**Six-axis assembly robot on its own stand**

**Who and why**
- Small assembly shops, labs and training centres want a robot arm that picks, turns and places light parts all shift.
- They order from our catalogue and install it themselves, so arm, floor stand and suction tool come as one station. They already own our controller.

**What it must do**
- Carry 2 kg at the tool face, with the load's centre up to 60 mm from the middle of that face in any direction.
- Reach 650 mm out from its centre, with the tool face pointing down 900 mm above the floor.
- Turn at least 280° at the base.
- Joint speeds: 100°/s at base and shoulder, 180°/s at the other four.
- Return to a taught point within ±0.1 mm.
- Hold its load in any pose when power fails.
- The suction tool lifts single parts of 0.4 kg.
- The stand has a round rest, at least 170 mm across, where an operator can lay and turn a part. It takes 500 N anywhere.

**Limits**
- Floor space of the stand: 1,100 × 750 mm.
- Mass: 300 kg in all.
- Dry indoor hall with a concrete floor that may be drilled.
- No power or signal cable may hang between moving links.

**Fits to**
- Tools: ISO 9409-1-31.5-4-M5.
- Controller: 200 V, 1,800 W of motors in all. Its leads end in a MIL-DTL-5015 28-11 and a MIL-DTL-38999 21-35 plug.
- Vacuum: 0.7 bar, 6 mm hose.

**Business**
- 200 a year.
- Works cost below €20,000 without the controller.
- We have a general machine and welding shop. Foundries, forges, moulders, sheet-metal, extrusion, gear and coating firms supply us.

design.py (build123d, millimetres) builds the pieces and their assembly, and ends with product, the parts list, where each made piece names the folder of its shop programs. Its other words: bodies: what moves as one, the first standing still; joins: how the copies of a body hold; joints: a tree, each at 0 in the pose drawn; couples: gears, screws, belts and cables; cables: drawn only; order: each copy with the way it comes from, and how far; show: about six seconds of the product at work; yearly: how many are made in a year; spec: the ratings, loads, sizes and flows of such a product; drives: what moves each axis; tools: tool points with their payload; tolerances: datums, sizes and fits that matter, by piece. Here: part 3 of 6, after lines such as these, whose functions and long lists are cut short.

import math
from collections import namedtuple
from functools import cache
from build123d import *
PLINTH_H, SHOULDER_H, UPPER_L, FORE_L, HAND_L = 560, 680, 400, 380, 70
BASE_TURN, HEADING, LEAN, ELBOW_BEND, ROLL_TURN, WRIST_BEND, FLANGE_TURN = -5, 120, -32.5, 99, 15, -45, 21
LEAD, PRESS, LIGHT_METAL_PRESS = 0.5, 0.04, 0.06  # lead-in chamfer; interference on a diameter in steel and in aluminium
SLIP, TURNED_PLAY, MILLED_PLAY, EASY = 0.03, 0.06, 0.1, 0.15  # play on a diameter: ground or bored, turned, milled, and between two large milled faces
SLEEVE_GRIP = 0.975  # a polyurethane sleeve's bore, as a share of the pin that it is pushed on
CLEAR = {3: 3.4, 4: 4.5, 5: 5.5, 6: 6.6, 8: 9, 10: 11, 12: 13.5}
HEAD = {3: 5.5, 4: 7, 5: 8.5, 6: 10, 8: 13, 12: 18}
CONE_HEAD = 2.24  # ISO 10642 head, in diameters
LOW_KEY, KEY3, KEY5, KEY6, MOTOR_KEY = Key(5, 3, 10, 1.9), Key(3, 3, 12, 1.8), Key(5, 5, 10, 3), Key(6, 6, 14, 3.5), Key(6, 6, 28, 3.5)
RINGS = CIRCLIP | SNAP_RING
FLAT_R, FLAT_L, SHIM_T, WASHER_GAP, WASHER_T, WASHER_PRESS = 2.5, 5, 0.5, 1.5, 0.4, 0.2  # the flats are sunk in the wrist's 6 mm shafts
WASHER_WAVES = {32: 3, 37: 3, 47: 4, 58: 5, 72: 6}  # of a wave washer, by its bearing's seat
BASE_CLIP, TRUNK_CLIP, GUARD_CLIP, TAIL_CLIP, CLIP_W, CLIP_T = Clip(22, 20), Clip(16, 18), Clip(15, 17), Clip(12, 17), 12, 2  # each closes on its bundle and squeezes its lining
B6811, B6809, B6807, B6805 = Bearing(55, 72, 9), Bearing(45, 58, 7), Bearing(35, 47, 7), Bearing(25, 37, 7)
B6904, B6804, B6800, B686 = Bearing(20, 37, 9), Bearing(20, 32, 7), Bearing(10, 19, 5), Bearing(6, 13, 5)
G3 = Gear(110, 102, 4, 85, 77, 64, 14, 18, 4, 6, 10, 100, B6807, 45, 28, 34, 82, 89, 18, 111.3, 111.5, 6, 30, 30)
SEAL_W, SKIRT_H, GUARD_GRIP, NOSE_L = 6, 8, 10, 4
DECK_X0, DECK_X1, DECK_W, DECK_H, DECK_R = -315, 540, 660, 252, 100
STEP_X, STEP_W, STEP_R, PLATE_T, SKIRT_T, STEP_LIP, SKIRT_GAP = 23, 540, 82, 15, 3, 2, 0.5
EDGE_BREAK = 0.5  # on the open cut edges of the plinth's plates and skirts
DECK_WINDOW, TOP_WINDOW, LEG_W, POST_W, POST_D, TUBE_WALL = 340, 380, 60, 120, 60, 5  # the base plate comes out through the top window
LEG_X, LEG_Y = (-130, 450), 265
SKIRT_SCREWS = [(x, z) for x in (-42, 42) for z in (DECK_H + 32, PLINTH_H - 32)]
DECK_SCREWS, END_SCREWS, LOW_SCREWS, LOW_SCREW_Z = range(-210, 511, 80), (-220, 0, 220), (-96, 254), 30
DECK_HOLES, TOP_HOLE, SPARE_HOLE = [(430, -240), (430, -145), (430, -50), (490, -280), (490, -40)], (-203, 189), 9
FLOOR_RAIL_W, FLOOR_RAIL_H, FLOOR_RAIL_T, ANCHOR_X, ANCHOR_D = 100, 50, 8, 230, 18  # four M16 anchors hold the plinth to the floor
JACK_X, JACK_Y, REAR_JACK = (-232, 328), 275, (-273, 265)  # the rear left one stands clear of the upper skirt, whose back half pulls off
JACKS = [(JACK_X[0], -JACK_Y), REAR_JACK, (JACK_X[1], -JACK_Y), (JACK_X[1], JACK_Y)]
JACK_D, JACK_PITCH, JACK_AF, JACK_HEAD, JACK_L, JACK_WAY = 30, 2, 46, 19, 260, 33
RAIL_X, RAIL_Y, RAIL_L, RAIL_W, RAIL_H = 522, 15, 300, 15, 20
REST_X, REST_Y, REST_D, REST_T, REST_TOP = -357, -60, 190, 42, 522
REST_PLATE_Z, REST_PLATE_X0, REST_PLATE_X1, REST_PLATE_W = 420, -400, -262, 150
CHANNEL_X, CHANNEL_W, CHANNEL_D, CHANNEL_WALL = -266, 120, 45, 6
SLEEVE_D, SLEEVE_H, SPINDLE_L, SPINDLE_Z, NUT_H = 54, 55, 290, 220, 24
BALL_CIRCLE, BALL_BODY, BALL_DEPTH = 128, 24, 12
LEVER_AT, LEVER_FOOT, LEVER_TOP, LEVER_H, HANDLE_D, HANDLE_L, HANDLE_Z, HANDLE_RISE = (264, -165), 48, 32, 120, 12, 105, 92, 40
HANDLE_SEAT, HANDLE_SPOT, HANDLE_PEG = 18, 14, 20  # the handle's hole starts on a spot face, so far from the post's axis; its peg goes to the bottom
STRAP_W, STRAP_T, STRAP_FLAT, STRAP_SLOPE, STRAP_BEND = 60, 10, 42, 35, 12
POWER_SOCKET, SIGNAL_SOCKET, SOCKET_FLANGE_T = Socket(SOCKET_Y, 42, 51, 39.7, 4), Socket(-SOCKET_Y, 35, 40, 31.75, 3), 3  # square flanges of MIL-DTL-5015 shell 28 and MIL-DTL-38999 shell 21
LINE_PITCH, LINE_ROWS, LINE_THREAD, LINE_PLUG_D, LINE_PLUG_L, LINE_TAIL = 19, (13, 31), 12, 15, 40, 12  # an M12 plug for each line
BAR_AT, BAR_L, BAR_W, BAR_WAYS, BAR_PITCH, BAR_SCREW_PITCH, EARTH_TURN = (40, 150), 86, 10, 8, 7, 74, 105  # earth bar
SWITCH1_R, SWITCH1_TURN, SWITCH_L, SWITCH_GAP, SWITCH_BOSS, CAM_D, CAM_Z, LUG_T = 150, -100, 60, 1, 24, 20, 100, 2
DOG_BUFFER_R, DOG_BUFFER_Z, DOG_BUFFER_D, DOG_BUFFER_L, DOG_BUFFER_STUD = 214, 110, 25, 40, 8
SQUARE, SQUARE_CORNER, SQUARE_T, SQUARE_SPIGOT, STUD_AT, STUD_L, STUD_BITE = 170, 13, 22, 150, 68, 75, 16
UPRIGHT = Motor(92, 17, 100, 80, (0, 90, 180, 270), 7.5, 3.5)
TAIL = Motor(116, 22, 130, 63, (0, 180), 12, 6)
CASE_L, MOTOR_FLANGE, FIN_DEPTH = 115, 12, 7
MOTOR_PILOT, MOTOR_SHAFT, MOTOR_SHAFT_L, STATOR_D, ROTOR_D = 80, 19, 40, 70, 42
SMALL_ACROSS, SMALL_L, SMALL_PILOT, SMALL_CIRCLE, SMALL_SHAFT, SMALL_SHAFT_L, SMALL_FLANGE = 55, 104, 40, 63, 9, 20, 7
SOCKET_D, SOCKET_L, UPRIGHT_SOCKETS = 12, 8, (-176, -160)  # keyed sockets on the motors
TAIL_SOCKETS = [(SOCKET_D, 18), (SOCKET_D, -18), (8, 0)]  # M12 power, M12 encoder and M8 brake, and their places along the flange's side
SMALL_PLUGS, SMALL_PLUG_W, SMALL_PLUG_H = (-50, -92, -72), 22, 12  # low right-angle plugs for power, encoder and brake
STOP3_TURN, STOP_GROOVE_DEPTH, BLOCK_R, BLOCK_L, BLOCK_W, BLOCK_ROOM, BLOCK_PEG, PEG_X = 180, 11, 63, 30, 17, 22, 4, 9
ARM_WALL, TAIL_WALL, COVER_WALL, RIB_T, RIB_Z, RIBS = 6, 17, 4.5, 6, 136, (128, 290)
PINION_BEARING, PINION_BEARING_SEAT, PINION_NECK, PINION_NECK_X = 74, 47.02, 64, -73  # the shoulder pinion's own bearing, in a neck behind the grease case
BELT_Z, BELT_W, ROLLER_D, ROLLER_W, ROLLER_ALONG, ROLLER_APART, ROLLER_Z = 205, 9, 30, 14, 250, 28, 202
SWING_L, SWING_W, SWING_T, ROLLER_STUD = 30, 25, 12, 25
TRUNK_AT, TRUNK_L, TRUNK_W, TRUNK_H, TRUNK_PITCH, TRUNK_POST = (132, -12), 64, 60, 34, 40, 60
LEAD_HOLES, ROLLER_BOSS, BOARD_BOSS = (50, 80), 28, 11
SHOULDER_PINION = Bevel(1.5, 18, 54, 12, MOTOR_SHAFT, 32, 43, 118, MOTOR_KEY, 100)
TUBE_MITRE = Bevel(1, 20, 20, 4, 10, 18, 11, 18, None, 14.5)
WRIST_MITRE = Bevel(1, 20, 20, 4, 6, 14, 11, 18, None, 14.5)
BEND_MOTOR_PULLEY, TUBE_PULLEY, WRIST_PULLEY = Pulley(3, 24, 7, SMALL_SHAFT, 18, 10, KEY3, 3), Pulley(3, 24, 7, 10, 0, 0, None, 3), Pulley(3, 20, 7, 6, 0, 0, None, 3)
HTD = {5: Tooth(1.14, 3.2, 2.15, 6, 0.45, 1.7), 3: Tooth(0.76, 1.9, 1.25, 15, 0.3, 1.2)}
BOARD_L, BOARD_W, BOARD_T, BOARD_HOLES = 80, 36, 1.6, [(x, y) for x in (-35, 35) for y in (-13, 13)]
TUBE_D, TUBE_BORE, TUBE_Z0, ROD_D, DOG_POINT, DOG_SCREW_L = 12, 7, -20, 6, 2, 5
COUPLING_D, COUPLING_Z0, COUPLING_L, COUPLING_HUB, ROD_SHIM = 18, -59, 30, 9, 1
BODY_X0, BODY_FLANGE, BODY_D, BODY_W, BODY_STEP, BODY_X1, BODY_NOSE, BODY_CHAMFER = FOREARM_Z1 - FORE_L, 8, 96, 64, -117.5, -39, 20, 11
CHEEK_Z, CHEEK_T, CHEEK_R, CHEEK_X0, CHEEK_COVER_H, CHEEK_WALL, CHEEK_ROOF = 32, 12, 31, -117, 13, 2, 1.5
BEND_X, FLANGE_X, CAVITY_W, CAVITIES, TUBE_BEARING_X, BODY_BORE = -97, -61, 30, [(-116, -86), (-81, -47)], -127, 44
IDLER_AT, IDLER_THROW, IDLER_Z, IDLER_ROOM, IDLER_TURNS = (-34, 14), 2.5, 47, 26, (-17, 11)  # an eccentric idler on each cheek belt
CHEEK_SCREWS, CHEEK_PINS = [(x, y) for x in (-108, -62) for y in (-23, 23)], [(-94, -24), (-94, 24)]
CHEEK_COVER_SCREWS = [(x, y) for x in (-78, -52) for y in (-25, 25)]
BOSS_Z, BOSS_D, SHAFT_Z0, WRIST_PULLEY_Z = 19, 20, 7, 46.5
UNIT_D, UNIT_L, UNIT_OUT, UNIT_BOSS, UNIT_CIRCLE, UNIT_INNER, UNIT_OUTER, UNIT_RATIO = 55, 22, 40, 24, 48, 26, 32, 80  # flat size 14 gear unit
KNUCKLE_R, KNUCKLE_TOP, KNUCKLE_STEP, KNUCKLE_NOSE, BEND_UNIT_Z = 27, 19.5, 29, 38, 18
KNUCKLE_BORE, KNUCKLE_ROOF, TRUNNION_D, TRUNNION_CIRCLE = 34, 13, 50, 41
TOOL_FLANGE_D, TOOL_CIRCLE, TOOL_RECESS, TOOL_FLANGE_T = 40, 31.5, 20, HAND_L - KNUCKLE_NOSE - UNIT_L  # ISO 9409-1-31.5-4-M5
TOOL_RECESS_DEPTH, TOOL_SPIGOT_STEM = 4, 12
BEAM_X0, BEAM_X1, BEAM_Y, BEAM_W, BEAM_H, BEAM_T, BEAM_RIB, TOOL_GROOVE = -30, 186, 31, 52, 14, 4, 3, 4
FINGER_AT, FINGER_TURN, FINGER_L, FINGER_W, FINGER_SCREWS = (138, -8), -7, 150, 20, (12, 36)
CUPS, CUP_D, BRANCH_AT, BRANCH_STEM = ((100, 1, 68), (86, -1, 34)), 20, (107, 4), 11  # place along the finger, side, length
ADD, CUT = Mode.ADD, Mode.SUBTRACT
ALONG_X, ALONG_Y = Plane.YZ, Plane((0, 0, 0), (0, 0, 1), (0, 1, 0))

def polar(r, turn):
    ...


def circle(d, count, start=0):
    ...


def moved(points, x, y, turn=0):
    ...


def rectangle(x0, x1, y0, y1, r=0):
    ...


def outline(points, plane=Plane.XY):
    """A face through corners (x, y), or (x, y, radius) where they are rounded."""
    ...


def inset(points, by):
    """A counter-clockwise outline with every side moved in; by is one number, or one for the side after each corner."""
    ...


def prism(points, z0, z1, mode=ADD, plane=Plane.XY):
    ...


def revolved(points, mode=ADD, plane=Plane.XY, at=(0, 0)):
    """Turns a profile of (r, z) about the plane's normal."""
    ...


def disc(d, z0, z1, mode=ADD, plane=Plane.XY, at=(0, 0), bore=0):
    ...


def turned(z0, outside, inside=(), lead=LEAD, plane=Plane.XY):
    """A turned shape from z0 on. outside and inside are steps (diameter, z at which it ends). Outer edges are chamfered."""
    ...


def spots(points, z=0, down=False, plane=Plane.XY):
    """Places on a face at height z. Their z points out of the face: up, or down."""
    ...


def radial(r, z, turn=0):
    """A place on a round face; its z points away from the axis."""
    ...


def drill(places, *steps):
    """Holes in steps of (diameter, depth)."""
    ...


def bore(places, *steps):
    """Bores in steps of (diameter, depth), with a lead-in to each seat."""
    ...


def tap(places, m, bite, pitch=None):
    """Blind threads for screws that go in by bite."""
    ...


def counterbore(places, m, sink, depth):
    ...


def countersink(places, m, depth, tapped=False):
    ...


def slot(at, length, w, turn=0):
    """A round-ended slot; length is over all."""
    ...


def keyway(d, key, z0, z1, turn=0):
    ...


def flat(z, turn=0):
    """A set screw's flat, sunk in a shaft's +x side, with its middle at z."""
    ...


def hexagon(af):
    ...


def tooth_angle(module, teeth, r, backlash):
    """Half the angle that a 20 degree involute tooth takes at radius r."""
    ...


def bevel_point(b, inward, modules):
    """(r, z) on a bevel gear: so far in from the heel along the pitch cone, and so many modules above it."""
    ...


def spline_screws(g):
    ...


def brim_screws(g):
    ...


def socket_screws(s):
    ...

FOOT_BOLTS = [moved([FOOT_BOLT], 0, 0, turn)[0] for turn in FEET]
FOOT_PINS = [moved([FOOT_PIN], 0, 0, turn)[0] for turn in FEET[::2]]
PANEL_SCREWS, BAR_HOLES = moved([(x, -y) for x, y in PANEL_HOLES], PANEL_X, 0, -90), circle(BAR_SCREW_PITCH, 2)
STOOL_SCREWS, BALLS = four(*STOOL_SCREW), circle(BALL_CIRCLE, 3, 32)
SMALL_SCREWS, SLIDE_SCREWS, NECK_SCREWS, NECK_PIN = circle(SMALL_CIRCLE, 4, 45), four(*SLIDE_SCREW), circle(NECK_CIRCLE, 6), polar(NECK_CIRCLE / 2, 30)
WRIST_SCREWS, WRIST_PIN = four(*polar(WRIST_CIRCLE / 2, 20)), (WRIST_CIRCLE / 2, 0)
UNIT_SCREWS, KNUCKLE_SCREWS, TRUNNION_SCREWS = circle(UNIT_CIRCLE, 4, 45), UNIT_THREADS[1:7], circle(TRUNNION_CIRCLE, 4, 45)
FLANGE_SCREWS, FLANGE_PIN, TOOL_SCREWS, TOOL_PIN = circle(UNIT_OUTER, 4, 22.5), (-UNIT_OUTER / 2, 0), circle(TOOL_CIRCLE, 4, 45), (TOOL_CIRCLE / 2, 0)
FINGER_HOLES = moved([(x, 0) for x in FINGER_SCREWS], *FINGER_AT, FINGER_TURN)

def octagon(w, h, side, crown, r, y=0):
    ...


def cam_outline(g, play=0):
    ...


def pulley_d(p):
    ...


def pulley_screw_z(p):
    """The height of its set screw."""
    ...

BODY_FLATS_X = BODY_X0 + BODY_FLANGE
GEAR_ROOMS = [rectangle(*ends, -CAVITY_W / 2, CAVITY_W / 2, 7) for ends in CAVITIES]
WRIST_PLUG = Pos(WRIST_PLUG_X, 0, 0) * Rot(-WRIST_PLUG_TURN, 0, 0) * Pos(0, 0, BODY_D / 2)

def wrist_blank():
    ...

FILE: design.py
def make_wrist_body():
    blank, half, flange = wrist_blank(), BODY_W / 2, BODY_FLATS_X
    with BuildPart() as body:
        add(blank)
        for way in (1, -1):
            prism([(flange, way * half), (BODY_X1 - BODY_CHAMFER, way * half), (BODY_X1, way * BODY_NOSE / 2), (BODY_X1 + 5, way * BODY_NOSE / 2), (BODY_X1 + 5, way * BODY_D), (flange, way * BODY_D)], -BODY_D, BODY_D, CUT)
            prism(rectangle(BODY_STEP, 0, -BODY_D, BODY_D), way * CHEEK_Z, way * BODY_D, CUT)
            tap(spots(CHEEK_SCREWS, way * CHEEK_Z, way < 0), 4, 8)
            drill(spots(CHEEK_PINS, way * CHEEK_Z, way < 0), (4, 9))
        for room in GEAR_ROOMS:
            prism(room, -CHEEK_Z, CHEEK_Z, CUT)
        drill(spots(WRIST_SCREWS, BODY_X0, True, ALONG_X), (CLEAR[5], BODY_FLANGE))
        drill(spots([WRIST_PIN], BODY_X0, True, ALONG_X), (5, BODY_FLANGE))
        countersink([WRIST_PLUG], 6, (BODY_D - BODY_BORE) / 2 + 1, tapped=True)
    return body.part


CHEEK_OUTLINE = [(CHEEK_X0, -CHEEK_R, 4), (CHEEK_R, -CHEEK_R, CHEEK_R), (CHEEK_R, CHEEK_R, CHEEK_R), (CHEEK_X0, CHEEK_R, 4)]
CHEEK_TOP = CHEEK_Z + CHEEK_T
BELT_ROOM = rectangle(CHEEK_X0 + CHEEK_WALL, 0, -18, 18, 7)
WRIST_FLAT_Z = WRIST_PULLEY_Z + pulley_screw_z(WRIST_PULLEY)


def make_cheek(x):
    """One side of the wrist's fork, with the bearings of the cross shaft at x. The cheek of axis 5 takes its gear unit, the other the trunnion's bearing."""
    with BuildPart() as cheek:
        prism(CHEEK_OUTLINE, CHEEK_Z, CHEEK_TOP)
        disc(BOSS_D, BOSS_Z, CHEEK_Z, at=(x, 0))
        bore(spots([(x, 0)], CHEEK_TOP), (B686.seat, B686.w), (B686.outside - 2, CHEEK_TOP - BOSS_Z))
        bore(spots([(x, 0)], BOSS_Z, True), (B686.seat, B686.w))
        if x == BEND_X:
            bore(spots([(0, 0)], CHEEK_Z, True), (UNIT_D + 0.5, BEND_UNIT_Z + UNIT_L - CHEEK_Z), (UNIT_BOSS, CHEEK_T))
            drill(spots(UNIT_SCREWS, CHEEK_TOP), (CLEAR[3], CHEEK_T))
        else:
            bore(spots([(0, 0)], CHEEK_Z, True), (B6805.seat, B6805.w), (B6805.outside - 3, CHEEK_T))
        counterbore(spots(CHEEK_SCREWS, CHEEK_TOP), 4, 4, CHEEK_T)
        drill(spots(CHEEK_PINS, CHEEK_TOP), (4, CHEEK_T))
        drill(spots([*CHEEK_COVER_SCREWS, IDLER_AT], CHEEK_TOP), (3, CHEEK_T))
    return cheek.part


def make_cheek_cover():
    top, inner = CHEEK_TOP + CHEEK_COVER_H, CHEEK_R - CHEEK_WALL
    with BuildPart() as cover:
        prism(CHEEK_OUTLINE, CHEEK_TOP, top)
        chamfer(cover.edges().group_by(Axis.Z)[-1], 1)
        prism(BELT_ROOM, CHEEK_TOP, top - CHEEK_ROOF, CUT)
        disc(2 * inner, CHEEK_TOP, top - CHEEK_ROOF, CUT)
        disc(IDLER_ROOM, CHEEK_TOP, top - CHEEK_ROOF, CUT, at=IDLER_AT)
        drill(spots(CHEEK_COVER_SCREWS, top), (CLEAR[3], CHEEK_COVER_H))
    return cover.part


def make_idler_post():
    """Turned about its off-centre screw, it moves the idler 5 mm: from a belt that slips on loose to 1.5 mm taken up."""
    with BuildPart() as post:
        turned(CHEEK_TOP, [(B6800.d + 2.5, IDLER_Z), (B6800.journal, IDLER_Z + B6800.w)], lead=0.3)
        drill(spots([(-IDLER_THROW, 0)], IDLER_Z + B6800.w), (CLEAR[3], CHEEK_COVER_H))
    return post.part


def cross_shaft_blank():
    d = B686.d
    with BuildPart() as shaft:
        turned(SHAFT_Z0, [(d - SLIP, BOSS_Z - 0.5), (B686.journal, BOSS_Z + B686.w), (d + 1.5, CHEEK_TOP - B686.w), (B686.journal, CHEEK_TOP + 0.5), (d - SLIP, WRIST_PULLEY_Z + WRIST_PULLEY.w)], lead=0.3)
    return shaft.part

def make_cross_shaft():
    """A mitre gear is set on the flat at one end, against a shim, and a pulley on that at the other."""
    blank = cross_shaft_blank()
    with BuildPart() as shaft:
        add(blank)
        flat(WRIST_MITRE.screw)
        flat(WRIST_FLAT_Z, 90)
    return shaft.part


def make_knuckle():
    r = KNUCKLE_R
    with BuildPart() as knuckle:
        prism([(-r, -r, r), (KNUCKLE_STEP, -r), (KNUCKLE_STEP, r), (-r, r, r)], -r, KNUCKLE_TOP)
        disc(2 * r, KNUCKLE_STEP, KNUCKLE_NOSE, plane=ALONG_X)
        bore(spots([(0, 0)], KNUCKLE_TOP), (UNIT_OUT, KNUCKLE_TOP - BEND_UNIT_Z))
        bore(spots([(0, 0)], -r, True), (KNUCKLE_BORE, r + KNUCKLE_ROOF))  # bevel gear room
        bore(spots([(0, 0)], KNUCKLE_NOSE, plane=ALONG_X), (UNIT_BOSS, KNUCKLE_NOSE - 10))
        drill(spots(KNUCKLE_SCREWS, BEND_UNIT_Z), (CLEAR[3], BEND_UNIT_Z - KNUCKLE_ROOF))
        tap(spots(TRUNNION_SCREWS, -r, True), 3, 6)
        tap(spots(UNIT_SCREWS, KNUCKLE_NOSE, plane=ALONG_X), 3, 5)
    return knuckle.part


TRUNNION_TOP = CHEEK_Z - 1


def make_trunnion():
    """Closes the knuckle, runs in the second cheek and carries the axle of axis 6."""
    with BuildPart() as trunnion:
        turned(BOSS_Z, [(BOSS_D - 2, KNUCKLE_R - 3), (KNUCKLE_BORE - SLIP, KNUCKLE_R), (TRUNNION_D, TRUNNION_TOP), (B6805.d + 3, CHEEK_Z), (B6805.journal, CHEEK_TOP)],
               [(B686.seat, BOSS_Z + B686.w), (B686.outside - 2, CHEEK_TOP - B686.w), (B686.seat, CHEEK_TOP)])
        countersink(spots(TRUNNION_SCREWS, TRUNNION_TOP), 3, TRUNNION_TOP - KNUCKLE_R)
    return trunnion.part


def make_tool_flange():
    """ISO 9409-1-31.5-4-M5; z = 0 is the tool's face."""
    t = TOOL_FLANGE_T
    with BuildPart() as flange:
        turned(-t - 2, [(12 - SLIP, -t), (TOOL_FLANGE_D, 0)], [(0, -TOOL_RECESS_DEPTH), (TOOL_RECESS, 0)])
        counterbore(spots(FLANGE_SCREWS), 3, 5, t)
        drill(spots(TOOL_SCREWS + [TOOL_PIN]), (5, t))
        drill(spots([FLANGE_PIN]), (3, t))
    return flange.part


# ======== Board
def make_brake_board():
    with BuildPart() as board:
        prism(rectangle(-BOARD_L / 2, BOARD_L / 2, -BOARD_W / 2, BOARD_W / 2), 0, BOARD_T)
        drill(spots(BOARD_HOLES, BOARD_T), (3.2, BOARD_T))
    return board.part


# ======== Suction tool
BEAM_RIBS = [corner for y in (BEAM_Y - BEAM_RIB - TOOL_GROOVE, BEAM_Y) for corner in ((y - BEAM_RIB, 0), (y - BEAM_RIB, BEAM_T - BEAM_H), (y, BEAM_T - BEAM_H), (y, 0))]
BEAM_SECTION = [(BEAM_Y - BEAM_W, 0), *BEAM_RIBS[:-1], (BEAM_Y, BEAM_T), (BEAM_Y - BEAM_W, BEAM_T)]
FINGER_GROOVE = rectangle(-TOOL_GROOVE / 2, TOOL_GROOVE / 2, -FINGER_W, TOOL_GROOVE / 2 - FINGER_W)
FINGER_SECTION = [(-FINGER_W / 2, -FINGER_W), *[FINGER_GROOVE[k][:2] for k in (0, 3, 2, 1)], (FINGER_W / 2, -FINGER_W), (FINGER_W / 2, 0), (-FINGER_W / 2, 0)]


def make_tool_beam():
    with BuildPart() as beam:
        prism(BEAM_SECTION, BEAM_X0, BEAM_X1, plane=ALONG_X)
        drill(spots(TOOL_SCREWS + FINGER_HOLES, BEAM_T), (CLEAR[5], BEAM_T))
        drill(spots([TOOL_PIN], BEAM_T), (5, BEAM_T))
        drill(spots([(0, 0)], BEAM_T), (TOOL_SPIGOT_STEM, BEAM_T))
        drill(spots([BRANCH_AT], BEAM_T), (CLEAR[10], BEAM_T))
    return beam.part


def make_tool_spigot():
    """Pressed into the beam; centres it in the 20 H7 recess of ISO 9409-1."""
    with BuildPart() as spigot:
        turned(0.5 - TOOL_RECESS_DEPTH, [(TOOL_RECESS - SLIP, 0), (TOOL_SPIGOT_STEM + PRESS, BEAM_T)])
    return spigot.part


CUP_SEATS = [Pos(x, side * FINGER_W / 2, -FINGER_W / 2) * Rot(-90 * side, 0, 0) for x, side, _ in CUPS]


def make_tool_finger():
    with BuildPart() as finger:
        prism(FINGER_SECTION, 0, FINGER_L, plane=ALONG_X)
        tap(spots([(x, 0) for x in FINGER_SCREWS]), 5, 8)
        tap(CUP_SEATS, 6, 8)
    return finger.part


# ======== Plinth
DECK_Z, TOP_Z, DECK_INNER = DECK_H - PLATE_T, PLINTH_H - PLATE_T, DECK_W / 2 - SKIRT_T
DECK_OUTLINE = [(DECK_X0, -DECK_W / 2, DECK_R), (DECK_X1, -DECK_W / 2), (DECK_X1, DECK_W / 2), (DECK_X0, DECK_W / 2, DECK_R)]
DECK_SCREW_Z, SKIRT_HALF = DECK_H - PLATE_T / 2, STEP_W / 2 - STEP_LIP
DECK_OPENING = moved(rectangle(-DECK_WINDOW / 2, DECK_WINDOW / 2, -DECK_WINDOW / 2, DECK_WINDOW / 2, 40), STEP_X, 0)
TOP_OUTLINE = rectangle(STEP_X - STEP_W / 2, STEP_X + STEP_W / 2, -STEP_W / 2, STEP_W / 2, STEP_R)
SKIRT_OUTLINE = [(-SKIRT_HALF, -SKIRT_HALF, STEP_R - STEP_LIP), (SKIRT_HALF, -SKIRT_HALF, STEP_R - STEP_LIP), (SKIRT_HALF, -SKIRT_GAP), (-SKIRT_HALF, -SKIRT_GAP)]
END_OUTLINE = rectangle(SKIRT_GAP - DECK_INNER, DECK_INNER - SKIRT_GAP, 0, DECK_H)
POST_SCREWS = [Pos(x, -POST_D / 2, z - DECK_H) * Rot(90, 0, 0) for x, z in SKIRT_SCREWS]


def deck_screws(out):
    """Places on the deck's three straight edges, out from the skirt's inner face."""
    sides = [Pos(x, way * (DECK_INNER + out), DECK_SCREW_Z) * Rot(-90 * way, 0, 0) for way in (-1, 1) for x in DECK_SCREWS]
    return sides + [Pos(DECK_X1 - SKIRT_T + out, y, DECK_SCREW_Z) * Rot(0, 90, 0) for y in END_SCREWS]


def low_screws(out):
    """Places on the floor rails, out from the skirt's inner face."""
    return [Pos(x, way * (DECK_INNER + out), LOW_SCREW_Z) * Rot(-90 * way, 0, 0) for way in (-1, 1) for x in LOW_SCREWS]


def make_deck():
    with BuildPart() as deck:
        prism(inset(DECK_OUTLINE, SKIRT_T), DECK_Z, DECK_H)
        chamfer(deck.edges().group_by(Axis.Z)[-1], EDGE_BREAK)
        prism(DECK_OPENING, DECK_Z, DECK_H, CUT)
        chamfer(deck.edges(Select.LAST).filter_by(Plane.XY), EDGE_BREAK)
        drill(spots(JACKS, DECK_H), (JACK_WAY, PLATE_T))  # clear: only the nut under it has a thread
        bore(spots(DECK_HOLES, DECK_H), (SPARE_HOLE, PLATE_T))
        tap(deck_screws(0), 5, 9)
    return deck.part


def box_tube(w, d, length):
    section = rectangle(-w / 2, w / 2, -d / 2, d / 2, 2 * TUBE_WALL)
    prism(section, 0, length)
    prism(inset(section, TUBE_WALL), 0, length, CUT)


def make_leg():
    with BuildPart() as leg:
        box_tube(LEG_W, LEG_W, DECK_Z - FLOOR_RAIL_T)
    return leg.part


DECK_BEAM_L, FLOOR_RAIL_X = LEG_X[1] - LEG_X[0] + LEG_W, sum(LEG_X) / 2
FLOOR_RAIL_L = DECK_BEAM_L + 2 * FLOOR_RAIL_T
ANCHORS = [(way * ANCHOR_X, DECK_INNER - LEG_Y) for way in (-1, 1)]
JACK_WAYS = [(way * (JACK_X[1] - FLOOR_RAIL_X), DECK_INNER - JACK_Y) for way in (-1, 1)]
FLOOR_RAIL_SCREWS = [Pos(way * (x - FLOOR_RAIL_X), 0, LOW_SCREW_Z) * Rot(90, 0, 0) for way in (-1, 1) for x in LOW_SCREWS]


def make_floor_rail():
    """An angle under two legs, with the holes for the floor's anchors; the lower skirt is screwed to it. The same piece serves both sides."""
    w, h, t = FLOOR_RAIL_W, FLOOR_RAIL_H, FLOOR_RAIL_T
    with BuildPart() as rail:
        prism([(0, 0), (w, 0), (w, t), (t, t), (t, h), (0, h)], -FLOOR_RAIL_L / 2, FLOOR_RAIL_L / 2, plane=ALONG_X)
        drill(spots(ANCHORS, t), (ANCHOR_D, t))
        drill(spots(JACK_WAYS, t), (JACK_WAY, t))
        drill(FLOOR_RAIL_SCREWS, (5, t))
    return rail.part


def make_deck_beam():
    """Runs from leg to leg under each post, and keeps the deck from springing."""
    with BuildPart() as beam:
        box_tube(LEG_W, LEG_W, DECK_BEAM_L)
    return beam.part


def make_post():
    """Carries the top plate; the upper skirt is screwed to its -y side."""
    with BuildPart() as post:
        box_tube(POST_W, POST_D, TOP_Z - DECK_H)
        drill(POST_SCREWS, (5, TUBE_WALL))
    return post.part


def make_top_plate():
    with BuildPart() as plate:
        prism(TOP_OUTLINE, TOP_Z, PLINTH_H)
        chamfer(plate.edges().filter_by(Plane.XY), EDGE_BREAK)
        drill(spots([(0, 0)], PLINTH_H), (TOP_WINDOW, PLATE_T))
        drill(spots(moved(FOOT_BOLTS, 0, 0, BASE_TURN), PLINTH_H), (12, PLATE_T))
        drill(spots(moved(FOOT_PINS, 0, 0, BASE_TURN), PLINTH_H), (8, PLATE_T))
        drill(spots([LEVER_AT], PLINTH_H), (CLEAR[12], PLATE_T))
        drill(spots([TOP_HOLE], PLINTH_H), (SPARE_HOLE, PLATE_T))
    return plate.part


def make_lower_skirt():
    with BuildPart() as skirt:
        prism(DECK_OUTLINE, 0, DECK_H)
        chamfer(skirt.edges().filter_by(Plane.XY), EDGE_BREAK)
        prism(inset(DECK_OUTLINE, [SKIRT_T, -1, SKIRT_T, SKIRT_T]), 0, DECK_H, CUT)
        chamfer(skirt.edges().filter_by(Axis.Z).group_by(Axis.X)[-1], EDGE_BREAK)
        drill(deck_screws(SKIRT_T)[:-len(END_SCREWS)] + low_screws(SKIRT_T), (CLEAR[5], SKIRT_T))
    return skirt.part


def make_end_plate():
    with BuildPart() as plate:
        prism(END_OUTLINE, DECK_X1 - SKIRT_T, DECK_X1, plane=ALONG_X)
        chamfer(plate.edges().group_by(Axis.X)[-1], EDGE_BREAK)
        drill(deck_screws(SKIRT_T)[-len(END_SCREWS):], (CLEAR[5], SKIRT_T))
    return plate.part


def skirt_screws(out=0):
    return [Pos(x, -SKIRT_HALF - out, z) * Rot(90, 0, 0) for x, z in SKIRT_SCREWS]


def make_upper_skirt():
    """The front half; the back half is the same piece turned round."""
    with BuildPart() as skirt:
        prism(SKIRT_OUTLINE, DECK_H + SKIRT_GAP, TOP_Z - SKIRT_GAP)
        chamfer(skirt.edges().filter_by(Plane.XY), EDGE_BREAK)
        prism(inset(SKIRT_OUTLINE, [SKIRT_T, SKIRT_T, -1, SKIRT_T]), DECK_H, TOP_Z, CUT)
        chamfer(skirt.edges().filter_by(Axis.Z).group_by(Axis.Y)[-1], EDGE_BREAK)
        drill(skirt_screws(), (CLEAR[5], SKIRT_T))
    return skirt.part


def make_edge_rail():
    with BuildPart() as rail:
        prism(rectangle(-RAIL_W / 2, RAIL_W / 2, 0, RAIL_L), 0, RAIL_H)
    return rail.part


def make_rest_post():
    """A channel with its back at y = 0."""
    with BuildPart() as post:
        prism(rectangle(-CHANNEL_W / 2, CHANNEL_W / 2, 0, CHANNEL_D), 0, REST_PLATE_Z - DECK_H)
        prism(rectangle(CHANNEL_WALL - CHANNEL_W / 2, CHANNEL_W / 2 - CHANNEL_WALL, CHANNEL_WALL, CHANNEL_D), 0, REST_PLATE_Z - DECK_H, CUT)
    return post.part


REST_PLATE = [(REST_PLATE_X0 - REST_X, -REST_PLATE_W / 2, 35), (REST_PLATE_X1 - REST_X, -REST_PLATE_W / 2, 3), (REST_PLATE_X1 - REST_X, REST_PLATE_W / 2, 3), (REST_PLATE_X0 - REST_X, REST_PLATE_W / 2, 35)]


def make_rest_plate():
    with BuildPart() as plate:
        prism(REST_PLATE, 0, PLATE_T)
        drill(spots([(0, 0)], PLATE_T), (JACK_WAY, PLATE_T))
    return plate.part


def make_rest_sleeve():
    with BuildPart() as sleeve:
        turned(0, [(SLEEVE_D, SLEEVE_H)], [(JACK_D, SLEEVE_H)], lead=1)  # M30 x 2
    return sleeve.part


REST_THREAD = SPINDLE_Z + SPINDLE_L - REST_TOP + REST_T + 3


def make_rest_disc():
    """A round rest for work, screwed on the spindle's end; z = 0 is its top."""
    with BuildPart() as rest:
        turned(-REST_T, [(REST_D, 0)], lead=1.5)
        drill(spots([(0, 0)], -REST_T, True), (JACK_D, REST_THREAD), (JACK_D - JACK_PITCH, REST_THREAD + 5))  # M30 x 2
        drill(spots(BALLS), (BALL_BODY, BALL_DEPTH + 8))
    return rest.part


HANDLE = Pos(0, 0, HANDLE_Z) * Rot(0, 90 - HANDLE_RISE, 0)


def make_lever_post():
    with BuildPart() as post:
        revolved([(0, 0), (LEVER_FOOT / 2, 0), (LEVER_FOOT / 2, LEVER_H / 2), (LEVER_TOP / 2, LEVER_H, 3), (0, LEVER_H)])
        tap(spots([(0, 0)], 0, True), 12, 15)
        disc(HANDLE_SPOT, HANDLE_SEAT, LEVER_FOOT, CUT, Plane(HANDLE))
        drill([HANDLE * Pos(0, 0, HANDLE_SEAT)], (HANDLE_D, HANDLE_PEG))
    return post.part


def make_lever_handle():
    with BuildPart() as handle:
        turned(HANDLE_SEAT - HANDLE_PEG, [(HANDLE_D - TURNED_PLAY, HANDLE_SEAT + 1), (HANDLE_D + 1, HANDLE_L + 20)], lead=1)
    return handle.part


STRAP_BACK, STRAP_LEG = 14, 124


def make_strap():
    """Lies under one foot's bolt, at the origin, and slopes down to the plinth."""
    t, bend = STRAP_T, STRAP_FLAT - STRAP_BACK
    end, across = moved([(STRAP_LEG, 0)], bend, 0, -STRAP_SLOPE)[0], polar(t, 90 - STRAP_SLOPE)
    side = [(-STRAP_BACK, 0), (bend, 0, STRAP_BEND), end, (end[0] + across[0], end[1] + across[1]), (bend + t * math.tan(math.radians(STRAP_SLOPE / 2)), t, STRAP_BEND + t), (-STRAP_BACK, t)]
    with BuildPart() as strap:
        prism(side, -STRAP_W / 2, STRAP_W / 2, plane=Plane.XZ)
        drill(spots([(0, 0)], t), (CLEAR[12], t))
    return strap.part


# ======== Bought: fasteners
@cache
def make_screw(m, length):
    """ISO 4762."""
    with BuildPart() as screw:
        revolved([(0, -length), (0.4 * m, -length), (m / 2, 0.1 * m - length), (m / 2, 0), (HEAD[m] / 2, 0), (HEAD[m] / 2, 0.9 * m), (HEAD[m] / 2 - 0.1 * m, m), (0, m)])
        prism(hexagon(0.8 * m), 0.45 * m, m, CUT)
    return screw.part


@cache
def make_flat_screw(m, length):
    """ISO 10642."""
    with BuildPart() as screw:
        revolved([(0, -length), (0.4 * m, -length), (m / 2, 0.1 * m - length), (m / 2, (1 - CONE_HEAD) * m / 2), (CONE_HEAD * m / 2, 0), (0, 0)])
        prism(hexagon(0.6 * m), -0.4 * m, 0, CUT)
    return screw.part


@cache
def make_button_screw():
    """ISO 7380 M5 x 12."""
    with BuildPart() as screw:
        revolved([(0, -12), (2, -12), (2.5, -11.5), (2.5, 0), (4.75, 0), (4.75, 0.4), (3.6, 2.4, 3), (1.9, 2.75), (0, 2.75)])
        prism(hexagon(3), 1, 3, CUT)
    return screw.part


@cache
def make_set_screw(m, length):
    """ISO 4026."""
    with BuildPart() as screw:
        revolved([(0, -length), (0.38 * m, -length), (m / 2, 0.12 * m - length), (m / 2, 0), (0, 0)])
        prism(hexagon(m / 2), -m / 2, 0, CUT)
    return screw.part


@cache
def make_dog_screw(length=DOG_SCREW_L):
    """ISO 4028 M3."""
    with BuildPart() as screw:
        revolved([(0, -length), (DOG_POINT / 2 - 0.01, -length), (DOG_POINT / 2 - 0.01, 1.5 - length), (1.5, 2 - length), (1.5, 0), (0, 0)])
        prism(hexagon(1.5), -1.5, 0, CUT)
    return screw.part


@cache
def make_key(key):
    """It lies along z, on x = 0."""
    with BuildPart() as bar:
        prism(slot((0, 0), key.length - 0.02, key.w - 0.02, 90), 0, key.h, plane=ALONG_X)
    return bar.part


def key_place(d, key, z):
    return Pos(d / 2 - key.sunk, 0, z)


@cache
def make_circlip(d):
    """DIN 471, or a snap ring, with its gap on -x. Its width is drawn even."""
    t, groove, w = RINGS[d]
    with BuildPart() as clip:
        disc(groove + 2 * w, 0, t, bore=groove)
        prism(rectangle(-d, 0, -1, 1), 0, t, CUT)
    return clip.part


@cache
def make_sleeve(d, outside, h):
    """A shim, a stop's sleeve, or any plain ring."""
    with BuildPart() as ring:
        disc(outside, 0, h, bore=d)
    return ring.part


@cache
def make_dog_buffer():
    with BuildPart() as buffer:
        turned(-DOG_BUFFER_STUD, [(6, 0), (DOG_BUFFER_D, DOG_BUFFER_L)], lead=0.6)
    return buffer.part


@cache
def make_buffer_block():
    with BuildPart() as block:
        prism(rectangle(-BLOCK_L / 2, BLOCK_L / 2, -BLOCK_W / 2, BLOCK_W / 2, 3), 0, STOP_GROOVE_DEPTH)
        disc(SLEEVE_GRIP * BLOCK_PEG, 0, STOP_GROOVE_DEPTH, CUT, at=(PEG_X, 0))
    return block.part


@cache
def make_wave_washer(outside):
    """3 high when free, on a bearing's outer ring; drawn a little into the lip that it presses on."""
    rise, section = WASHER_GAP + WASHER_PRESS - WASHER_T, outline(rectangle(outside / 2 - 2.3, outside / 2 - 0.2, 0, WASHER_T), Plane.XZ)
    wave = 360 // WASHER_WAVES[outside]
    with BuildPart() as washer:
        for start in range(0, 360, wave):
            loft([Rot(0, 0, start + wave * k / 8) * Pos(0, 0, rise * math.sin(math.pi * k / 8) ** 2) * section for k in range(9)], ruled=True)
    return washer.part


@cache
def make_pin(d, length):
    with BuildPart() as pin:
        turned(0, [(d, length)], lead=d / 10)
    return pin.part


@cache
def make_stud():
    with BuildPart() as stud:
        turned(-STUD_L, [(10, 0)])
    return stud.part


@cache
def make_nut(m, af, h):
    with BuildPart() as nut:
        prism(hexagon(af), 0, h)
        disc(m, 0, h, CUT)
    return nut.part


@cache
def make_dome_nut():
    with BuildPart() as nut:
        prism(hexagon(16), 0, 8)
        revolved([(0, 8), (7.6, 8), (7.6, 20, 7.5), (0, 20)])
        disc(10, 0, 12, CUT)
    return nut.part


@cache
def make_hex_bolt(length):
    """M30 x 2."""
    with BuildPart() as bolt:
        prism(hexagon(JACK_AF), 0, JACK_HEAD)
        revolved([(JACK_AF / 2, JACK_HEAD), (JACK_AF, JACK_HEAD - 13), (JACK_AF, JACK_HEAD)], CUT)
        revolved([(0, -length), (JACK_D / 2 - 2, -length), (JACK_D / 2, 2 - length), (JACK_D / 2, 0), (0, 0)])
    return bolt.part


@cache
def make_spacer_post(m, af, length):
    with BuildPart() as post:
        prism(hexagon(af), 0, length)
        disc(m, -m - 3, 0)
        disc(m, length - 2 * m - 2, length, CUT)
    return post.part


# ======== Bought: bearings, gears and belts
def ball_track(b, play):
    """The section of the row of balls, which is drawn as one ring."""
    r, ball = (b.d + b.outside) / 4, 0.14 * (b.outside - b.d) + play
    return rectangle(r - ball, r + ball, b.w / 2 - ball, b.w / 2 + ball, ball)


@cache
def make_inner_ring(b):
    with BuildPart() as ring:
        turned(0, [(b.d + 0.32 * (b.outside - b.d), b.w)], [(b.d, b.w)], lead=0.3)
        revolved(ball_track(b, 0.04), CUT)
    return ring.part


@cache
def make_outer_ring(b):
    """With its balls and shields."""
    land, shield = b.outside - 0.32 * (b.outside - b.d), b.d + 0.32 * (b.outside - b.d) + 0.06
    with BuildPart() as ring:
        turned(0, [(b.outside, b.w)], [(land, 0.3), (shield, b.w - 0.3), (land, b.w)], lead=0.3)
        revolved(ball_track(b, 0))
    return ring.part


def make_flanged_ring(b):
    """An outer ring with a flange at its top."""
    ring = make_outer_ring(b)
    with BuildPart() as flanged:
        add(ring)
        disc(b.outside + 2, b.w - 1, b.w, bore=b.outside - 1)
    return flanged.part


def roller_track(g, play):
    r, z, a = g.spline / 2 + 3, g.ring_w / 2, g.m * 0.5 + play
    return [(r - a, z), (r, z - a), (r + a, z), (r, z + a)]


def make_roller_inner(g):
    with BuildPart() as ring:
        turned(-g.lip, [(g.spline + 6 - 0.06, g.ring_w)], [(g.spline, 0), (g.pitch + 3, g.ring_w)], lead=0.3)
        drill(spots(spline_screws(g), g.ring_w), (HEAD[g.m] + 0.5, g.ring_w - g.sunk), (CLEAR[g.m], g.ring_w))
        revolved([(r + 1.5, z) for r, z in roller_track(g, 0.04)], CUT)
    return ring.part


def make_roller_outer(g):
    """With its rollers and a skirt for the seal. The elbow's has a grease groove; the others are greased for life."""
    with BuildPart() as ring:
        turned(-SKIRT_H, [(g.outside - SLIP, g.brim)], [(g.seal, SEAL_W - SKIRT_H), (g.spline + 6, g.brim - g.lip - 0.3), (g.brim_pilot, g.brim)], lead=0.3)
        revolved([(r + 1.5, z) for r, z in roller_track(g, 0)])
        if g is G3:
            disc(g.outside + 2, g.ring_w / 2 - 3, g.ring_w / 2 + 1, CUT, bore=g.outside - 1)
        drill(spots(brim_screws(g), g.brim), (g.m, g.race_thread))
    return ring.part


def make_seal(d, outside, w=SEAL_W):
    """Radial shaft seal, open toward +z."""
    r0, r1 = d / 2, outside / 2 + 0.1
    with BuildPart() as seal:
        revolved([(r1, 0), (r1, w), (r1 - 1.5, w), (r1 - 1.5, 1.5), (r0 + 2.5, 1.5), (r0 + 1.5, w - 1), (r0 - 0.2, w - 2), (r0 + 1, 0)])
    return seal.part


def make_circular_spline(g):
    with BuildPart() as spline:
        turned(-g.spline_w, [(g.spline - 0.02, 0)], [(g.pitch + 0.2, 0)])
        drill(spots(spline_screws(g)), (CLEAR[g.m], g.spline_w))
    return spline.part


def make_flexspline(g):
    r, rim, pilot, edge, z = g.pitch / 2, g.cover_pilot / 2, g.brim_pilot / 2 - 0.01, g.outside / 2 - SLIP, g.brim
    with BuildPart() as hat:
        revolved([(r - 1, 2 - g.spline_w), (r, 2 - g.spline_w), (r, z, 1), (pilot - 1.2, z), (pilot - 1.2, z - g.lip), (pilot, z - g.lip), (pilot, z), (edge, z), (edge, g.cover), (rim, g.cover), (rim, z + 1), (r - 1, z + 1, 2)])
        drill(spots(brim_screws(g), g.cover), (CLEAR[g.m], g.brim_t))
    return hat.part


def make_wave_generator(g):
    """The flexible bearing, sprung over the shaft's cam. Its outside and the flexspline take the cam's oval too, and are drawn round."""
    z0, z1 = g.cam_ends
    with BuildPart() as bearing:
        turned(z0 + 1, [(g.pitch - 2.2, z1)])
        extrude(Pos(0, 0, z0) * Face(cam_outline(g, SLIP)), z1 - z0, dir=(0, 0, 1), mode=CUT)
    return bearing.part


@cache
def make_bevel_gear(b):
    """Straight bevel gear with the cone's apex at the origin and a tooth on +x."""
    c = math.cos(math.atan2(b.teeth, b.mate))
    spread, heights, flank = b.teeth / c, [-1.2, -0.5, 0.2, 1.05], []
    for way in (-1, 1):
        for h in heights[::-way]:
            r, z = bevel_point(b, 0, h)
            flank.append((r / z, way * math.degrees(tooth_angle(b.module, spread, b.module * (spread / 2 + h), 0.03 * b.module) / c)))
    star = lambda z: outline([polar(r * z, a + 360 * k / b.teeth) for k in range(b.teeth) for r, a in flank], Plane.XY.offset(z))
    toe, tip, back = bevel_point(b, b.face, -1.6), bevel_point(b, b.face, 1), bevel_point(b, 0, -2.2)
    with BuildPart() as gear:
        revolved([(0, toe[1]), toe, tip, bevel_point(b, 0, 1), back, (0, back[1])])
        loft([star(tip[1] - 1), star(back[1] + 1)], ruled=True, mode=Mode.INTERSECT)
        disc(b.hub, b.hub0, b.hub1)
        if b.key is MOTOR_KEY:
            disc(2 * back[0], back[1] - 1, b.hub0)
            if b is SHOULDER_PINION:
                turned(PINION_BEARING - 1, [(B6807.journal, PINION_BEARING + B6807.w), (B6807.d + 3, PINION_BEARING + B6807.w + 4)])
            disc(b.bore, shank_floor(b), b.hub1, CUT)
            keyway(b.bore, b.key, shank_floor(b) + 3, b.hub1, 180)
            drill([radial(b.hub / 2, b.screw)], (5, b.hub / 2))
        else:
            disc(b.bore, 0, b.hub1, CUT)
            if b.key:
                keyway(b.bore, b.key, 0, b.hub1)
            else:
                drill([radial(b.hub / 2, b.screw)], (3, b.hub if b is TUBE_MITRE else b.hub / 2))
    return gear.part


def shank_floor(b):
    """The floor of a pinion's bore. A shim lies between it and the end of the motor's shaft, which the hub's end leaves 6 bare."""
    return b.hub1 + 6 - MOTOR_SHAFT_L - SHIM_T


def belt_loop(first, second, apart, rollers, out):
    """The face within a belt, so far out from the tooth tips. rollers: (x, y, diameter) of those that press on its back."""
    backed = lambda way: [(x, y, out - d / 2 - HTD[first.pitch].back) for x, y, d in rollers if way * y > 0]
    wheels = [(0, 0, pulley_d(first) / 2 + out), *backed(-1), (apart, 0, pulley_d(second) / 2 + out), *backed(1)]
    pairs = list(zip(wheels, wheels[1:] + wheels[:1]))
    normals = [math.degrees(math.atan2(b[1] - a[1], b[0] - a[0]) - math.acos((a[2] - b[2]) / math.dist(a[:2], b[:2]))) for a, b in pairs]
    on_wheel, edges = lambda wheel, turn: moved([polar(wheel[2], turn)], *wheel[:2])[0], []
    for (a, b), arrives, leaves in zip(pairs, normals[-1:] + normals, normals):
        wrap = (leaves - arrives) % 360 - 360 * (a[2] < 0)
        edges += [Edge.make_three_point_arc(*[on_wheel(a, arrives + wrap * k / 2) for k in range(3)]), Edge.make_line(on_wheel(a, leaves), on_wheel(b, leaves))]
    return Face(Wire(edges))


def make_belt(first, second, apart, w, rollers=()):
    """A toothed belt round two pulleys, the second at x = apart; it is drawn from the tooth tips outward."""
    with BuildPart() as belt:
        extrude(belt_loop(first, second, apart, rollers, HTD[first.pitch].back), w, dir=(0, 0, 1))
        extrude(belt_loop(first, second, apart, rollers, 0), w, dir=(0, 0, 1), mode=CUT)
    return belt.part


@cache
def make_roller_stud():
    with BuildPart() as stud:
        turned(-ROLLER_STUD, [(12, -SWING_T), (12 - 0.02, 0), (22, 1.4), (16, ROLLER_W + 1.6), (22, ROLLER_W + 3)], lead=0.3)
        prism(hexagon(6), ROLLER_W - 1, ROLLER_W + 3, CUT)
    return stud.part


@cache
def make_roller_ring():
    with BuildPart() as ring:
        turned(1.5, [(ROLLER_D, ROLLER_W + 1.5)], [(16.06, ROLLER_W + 1.5)])
    return ring.part


def make_coupling():
    """Beam coupling, keyed to the motor and set on the rod's flat; its helical cut is drawn as four straight slits."""
    hub = COUPLING_HUB
    with BuildPart() as coupling:
        turned(0, [(COUPLING_D, COUPLING_L)], [(SMALL_SHAFT + 0.01, hub), (SMALL_SHAFT + 3.5, COUPLING_L - hub), (ROD_D, COUPLING_L)], lead=0.3)
        keyway(SMALL_SHAFT, KEY3, 0, hub, 180)
        for k in range(4):
            prism(moved(rectangle(-3, COUPLING_D, -COUPLING_D, COUPLING_D), 0, 0, 90 * k), hub + 1.5 + 2.8 * k, hub + 2.1 + 2.8 * k, CUT)
        drill([radial(COUPLING_D / 2, hub / 2)], (4, COUPLING_D / 2))
        drill([radial(COUPLING_D / 2, COUPLING_L - hub / 2, 90)], (3, COUPLING_D / 2))
    return coupling.part


@cache
def make_unit_case():
    """Flat strain wave unit; z = 0 is its output face, and the input is at +z."""
    with BuildPart() as case:
        turned(2, [(UNIT_D, UNIT_L), (UNIT_BOSS - 0.02, UNIT_L + 2)], [(UNIT_OUT + 0.06, 10), (36, UNIT_L - 3), (6.06, UNIT_L + 2)], lead=0.3)
        drill(spots(UNIT_SCREWS, 2, True), (5.8, 5), (CLEAR[3], UNIT_L))
        drill(spots(circle(UNIT_CIRCLE, 4), UNIT_L), (3, 8))
    return case.part


def make_unit_output(threads, dowels=()):
    """Output flange with the flexspline."""
    with BuildPart() as output:
        turned(0, [(UNIT_OUT - 0.02, 9.9), (35.8, UNIT_L - 4)], [(12, 3), (0, 9), (34.4, UNIT_L - 4)], lead=0.3)
        drill(spots([*threads, *dowels], 0, True), (3, 7))
    return output.part


def make_unit_input(end, screw):
    """Wave generator with its shaft, and the flat for a set screw."""
    with BuildPart() as cam:
        turned(12, [(34.2, UNIT_L - 4), (6 - SLIP, end)], lead=0.3)
        flat(screw)
    return cam.part


# ======== Bought: servo motors
def motor_section(motor, z0, z1, less=0):
    """A square with cut corners, fins, and a way for the screw at each corner."""
    a = motor.across - less
    prism(octagon(a, a, a - 2 * motor.chamfer, a - 2 * motor.chamfer, 0), z0, z1)
    count = int((a - 2 * motor.chamfer) / motor.fin)
    grooves = [moved(rectangle(a / 2 - FIN_DEPTH, a, y - motor.groove / 2, y + motor.groove / 2), 0, 0, turn) for turn in motor.finned for y in [(k - (count - 1) / 2) * motor.fin for k in range(count)]]
    grooves += [moved(rectangle(motor.circle / 2 - 6, a, -6, 6, 5), 0, 0, turn) for turn in range(45, 360, 90)]
    extrude([outline(g, Plane.XY.offset(z0)) for g in grooves], z1 - z0, dir=(0, 0, 1), mode=CUT)


CAP_SIDE_SCREWS = [Rot(0, 0, turn) * Pos(0, 3 * UPRIGHT.fin, 0) * radial(UPRIGHT.across / 2 - 1, -CASE_L - 14) for turn in UPRIGHT.finned]
TAIL_CAP_SCREWS = [Rot(0, 0, turn) * Pos(0, 30, 0) * radial(TAIL.across / 2 - 1, -CASE_L - 26) for turn in (90, 270)]

FLANGE_SIDE_SCREW = Rot(0, 0, 270) * Pos(0, 3 * UPRIGHT.fin + 3, 0) * radial(UPRIGHT.across / 2, -MOTOR_FLANGE / 2)


@cache
def make_motor_case(motor):
    a = motor.across / 2
    with BuildPart() as case:
        motor_section(motor, -CASE_L, -MOTOR_FLANGE)
        prism(rectangle(-a, a, -a, a, 10), -MOTOR_FLANGE, 0)
        disc(MOTOR_PILOT - 0.02, 0, 3)
        disc(STATOR_D, 12 - CASE_L, -MOTOR_FLANGE - 2, CUT)
        disc(20.06, -CASE_L, 3, CUT)
        drill(spots(circle(motor.circle, 4, 45)), (CLEAR[6], MOTOR_FLANGE))
        if motor is UPRIGHT:
            tap([FLANGE_SIDE_SCREW], 5, 12)
        for d, z in TAIL_SOCKETS * (motor is TAIL):
            disc(d, 0, TAIL_WALL + SOCKET_L, at=(LEAD_HOLES[0], z))
    return case.part


@cache
def make_motor_cap(motor):
    """Finned hood over brake and encoder."""
    end = -CASE_L - motor.cap
    with BuildPart() as cap:
        motor_section(motor, end, -CASE_L, 2)
        disc(STATOR_D, end + 6, -CASE_L, CUT)
        for k in range(-2, 3):
            prism(rectangle(-motor.across, motor.across, k * motor.fin * 2 - 2, k * motor.fin * 2 + 2), end, end + 3, CUT)
        disc(2 * motor.across, end + 44, end + 46, CUT, bore=motor.across - 4)
        for z in UPRIGHT_SOCKETS * (motor is UPRIGHT):
            disc(SOCKET_D, STATOR_D / 2 + 1, motor.across / 2 + 2, plane=Plane.XZ, at=(12, z))
        tap(CAP_SIDE_SCREWS if motor is UPRIGHT else TAIL_CAP_SCREWS, 5, 12)
    return cap.part


@cache
def make_stator(d, bore_d, z0, z1):
    """Laminations between two winding heads."""
    head = d / 7
    with BuildPart() as stator:
        turned(z0, [(d - head, z0 + head), (d, z1 - head), (d - head, z1)], [(bore_d + 3, z0 + head), (bore_d, z1 - head), (bore_d + 3, z1)])
    return stator.part


@cache
def make_motor_rotor():
    """Shaft with its magnets, and its key on -x."""
    key = Rot(0, 0, 180) * key_place(MOTOR_SHAFT, MOTOR_KEY, MOTOR_SHAFT_L - 4 - MOTOR_KEY.length / 2) * make_key(MOTOR_KEY)
    with BuildPart() as rotor:
        turned(-CASE_L - 50, [(10, -CASE_L - 30), (20, 26 - CASE_L), (ROTOR_D, -28), (20, 3), (MOTOR_SHAFT - 0.01, MOTOR_SHAFT_L)])
        add(key)
    return rotor.part


@cache
def make_ring_part(d, hole, z0, z1):
    """A brake or an encoder round a motor's shaft."""
    with BuildPart() as part:
        turned(z0, [(d - 6, z0 + 4), (d, z1)], [(hole + 0.2, z1)])
    return part.part


@cache
def make_small_case():
    a = SMALL_ACROSS / 2
    with BuildPart() as case:
        prism(octagon(2 * a, 2 * a, 2 * a - 32, 2 * a - 32, 2), -SMALL_L, -SMALL_FLANGE)
        prism(rectangle(-a, a, -a, a, 3), -SMALL_FLANGE, 0)
        disc(SMALL_PILOT - 0.02, 0, 2.5)
        disc(46, -58, -8, CUT)
        disc(46, 3 - SMALL_L, -64, CUT)
        disc(10.06, -64, 2.5, CUT)
        drill(spots(SMALL_SCREWS), (CLEAR[4], SMALL_FLANGE))
        for z in SMALL_PLUGS:
            prism(rectangle(-SMALL_PLUG_W / 2, SMALL_PLUG_W / 2, z - 7, z + 7, 2), a, a + SMALL_PLUG_H, plane=ALONG_X)
    return case.part


@cache
def make_small_rotor():
    """With its key on +x."""
    key = key_place(SMALL_SHAFT, KEY3, SMALL_SHAFT_L / 2 + 1) * make_key(KEY3)
    with BuildPart() as rotor:
        turned(6 - SMALL_L, [(6, -85), (10, -50), (24, -16), (10, 2), (SMALL_SHAFT - 0.01, SMALL_SHAFT_L)], lead=0.3)
        add(key)
    return rotor.part


# ======== Bought: switches, sockets and fittings
@cache
def make_switch():
    """Inductive switch M8 x 1; z = 0 is its sensing face."""
    with BuildPart() as switch:
        turned(0, [(8, SWITCH_L - 6), (6.5, SWITCH_L)], lead=0.3)
    return switch.part


@cache
def make_socket(s):
    """Square-flange socket with its plug and cable clamp; z = 0 bears on the pad."""
    with BuildPart() as socket:
        turned(-12, [(s.hole - 1, 16), (s.hole + 4, 44), (s.hole - 5, 64)], lead=1.5)
        prism(rectangle(-s.flange / 2, s.flange / 2, -s.flange / 2, s.flange / 2, 3), 0, SOCKET_FLANGE_T)
        drill(spots(socket_screws(s), SOCKET_FLANGE_T), (s.m + 0.2, SOCKET_FLANGE_T))
    return socket.part


@cache
def make_line_plug():
    """M12 panel socket with its plug, mated; z = 0 bears on the panel. The plugs pass both guard tubes, one after another."""
    with BuildPart() as plug:
        turned(-LINE_TAIL, [(LINE_THREAD, 0), (LINE_PLUG_D, 3), (LINE_THREAD, 7), (LINE_PLUG_D, 20), (LINE_PLUG_D - 2, LINE_PLUG_L - 7), (8, LINE_PLUG_L)])
    return plug.part


def make_hose_union():
    """Push-in at both ends; z = 0 bears on the panel."""
    with BuildPart() as union:
        turned(-LINE_TAIL, [(LINE_THREAD, 0), (LINE_PLUG_D, 6), (LINE_THREAD, 16)], [(6.2, 16)])
    return union.part


BAR_XS = [(k - (BAR_WAYS - 1) / 2) * BAR_PITCH for k in range(BAR_WAYS)]


def make_earth_bar():
    """Each way takes one wire, under a screw of its own."""
    with BuildPart() as bar:
        prism(rectangle(-BAR_L / 2, BAR_L / 2, -BAR_W / 2, BAR_W / 2), 0, BAR_W)
        drill([Pos(x, BAR_W / 2, BAR_W / 2) * Rot(-90, 0, 0) for x in BAR_XS], (4, BAR_W))
        for x in BAR_XS:
            disc(5.5, BAR_W, BAR_W + 2.5, at=(x, 0))
        drill(spots(BAR_HOLES, BAR_W), (CLEAR[5], BAR_W))
    return bar.part


def make_trunk_plug():
    """Plug and socket of the wrist's trunk, mated: power, air and signal modules side by side. Parted here, the trunk lets the elbow belt pass."""
    with BuildPart() as plug:
        prism(rectangle(-TRUNK_L / 2, TRUNK_L / 2, -TRUNK_W / 2, TRUNK_W / 2, 3), 0, TRUNK_H)
        prism(rectangle(-0.5, 0.5, -TRUNK_W, TRUNK_W), TRUNK_H - 2, TRUNK_H, CUT)
        drill(spots(circle(TRUNK_PITCH, 2), TRUNK_H), (CLEAR[5], TRUNK_H))
    return plug.part


def clip_middle(clip):
    """(y, z) of the bundle that a P-clip holds."""
    return -clip.reach, CLIP_T + clip.d / 2


@cache
def make_clip(clip):
    """P-clip: its screw stands on the origin, and the bundle runs along x."""
    with BuildPart() as band:
        prism([(-CLIP_W / 2, -clip.reach), (CLIP_W / 2, -clip.reach), (CLIP_W / 2, 6, 5), (-CLIP_W / 2, 6, 5)], 0, CLIP_T)
        disc(clip.d + 2 * CLIP_T - 0.2, -CLIP_W / 2, CLIP_W / 2, plane=ALONG_X, at=clip_middle(clip))
        disc(clip.d, -CLIP_W / 2, CLIP_W / 2, CUT, ALONG_X, clip_middle(clip))
        drill(spots([(0, 0)], CLIP_T), (CLEAR[5], CLIP_T))
    return band.part


def make_gland(m, thread, way):
    """Split cable gland; z = 0 bears on its plate. Its insert has a hole for each line, and is drawn as one bore."""
    with BuildPart() as gland:
        prism(hexagon(1.2 * m), 0, 5)
        turned(-thread, [(m, 9), (1.15 * m, 18), (way + 5, 22)], lead=1)
        disc(way, -thread, 22, CUT)
    return gland.part


def make_earth_lug():
    with BuildPart() as lug:
        disc(12, 0, LUG_T, bore=CLEAR[6])
        prism(rectangle(5, 10, -2.5, 2.5), 0, LUG_T)
        prism(rectangle(10, 18, -2.5, 2.5), 0, 5)
    return lug.part


VALVE_RISER = Plane((0, 0, 40), (0, 0, 1), (0, 1, 0))


def make_air_valve():
    """Brass shut-off valve on a riser; z = 0 bears on the pad and y is up."""
    with BuildPart() as valve:
        turned(-10, [(12, 0), (18, 6), (13, 40)], [(6, 0), (0, 40)])
        prism(rectangle(-8, 8, -8, 8, 2), 31, 49)
        turned(7, [(14, 62), (6, 67)], plane=VALVE_RISER)
        disc(9, 43, 110, at=(0, 34))
    return valve.part


def make_valve_handle():
    with BuildPart() as handle:
        turned(62.1, [(12, 70)], [(6.06, 67.1), (0, 70)], plane=VALVE_RISER)
        disc(13, 26, 80, at=(0, 74))
    return handle.part
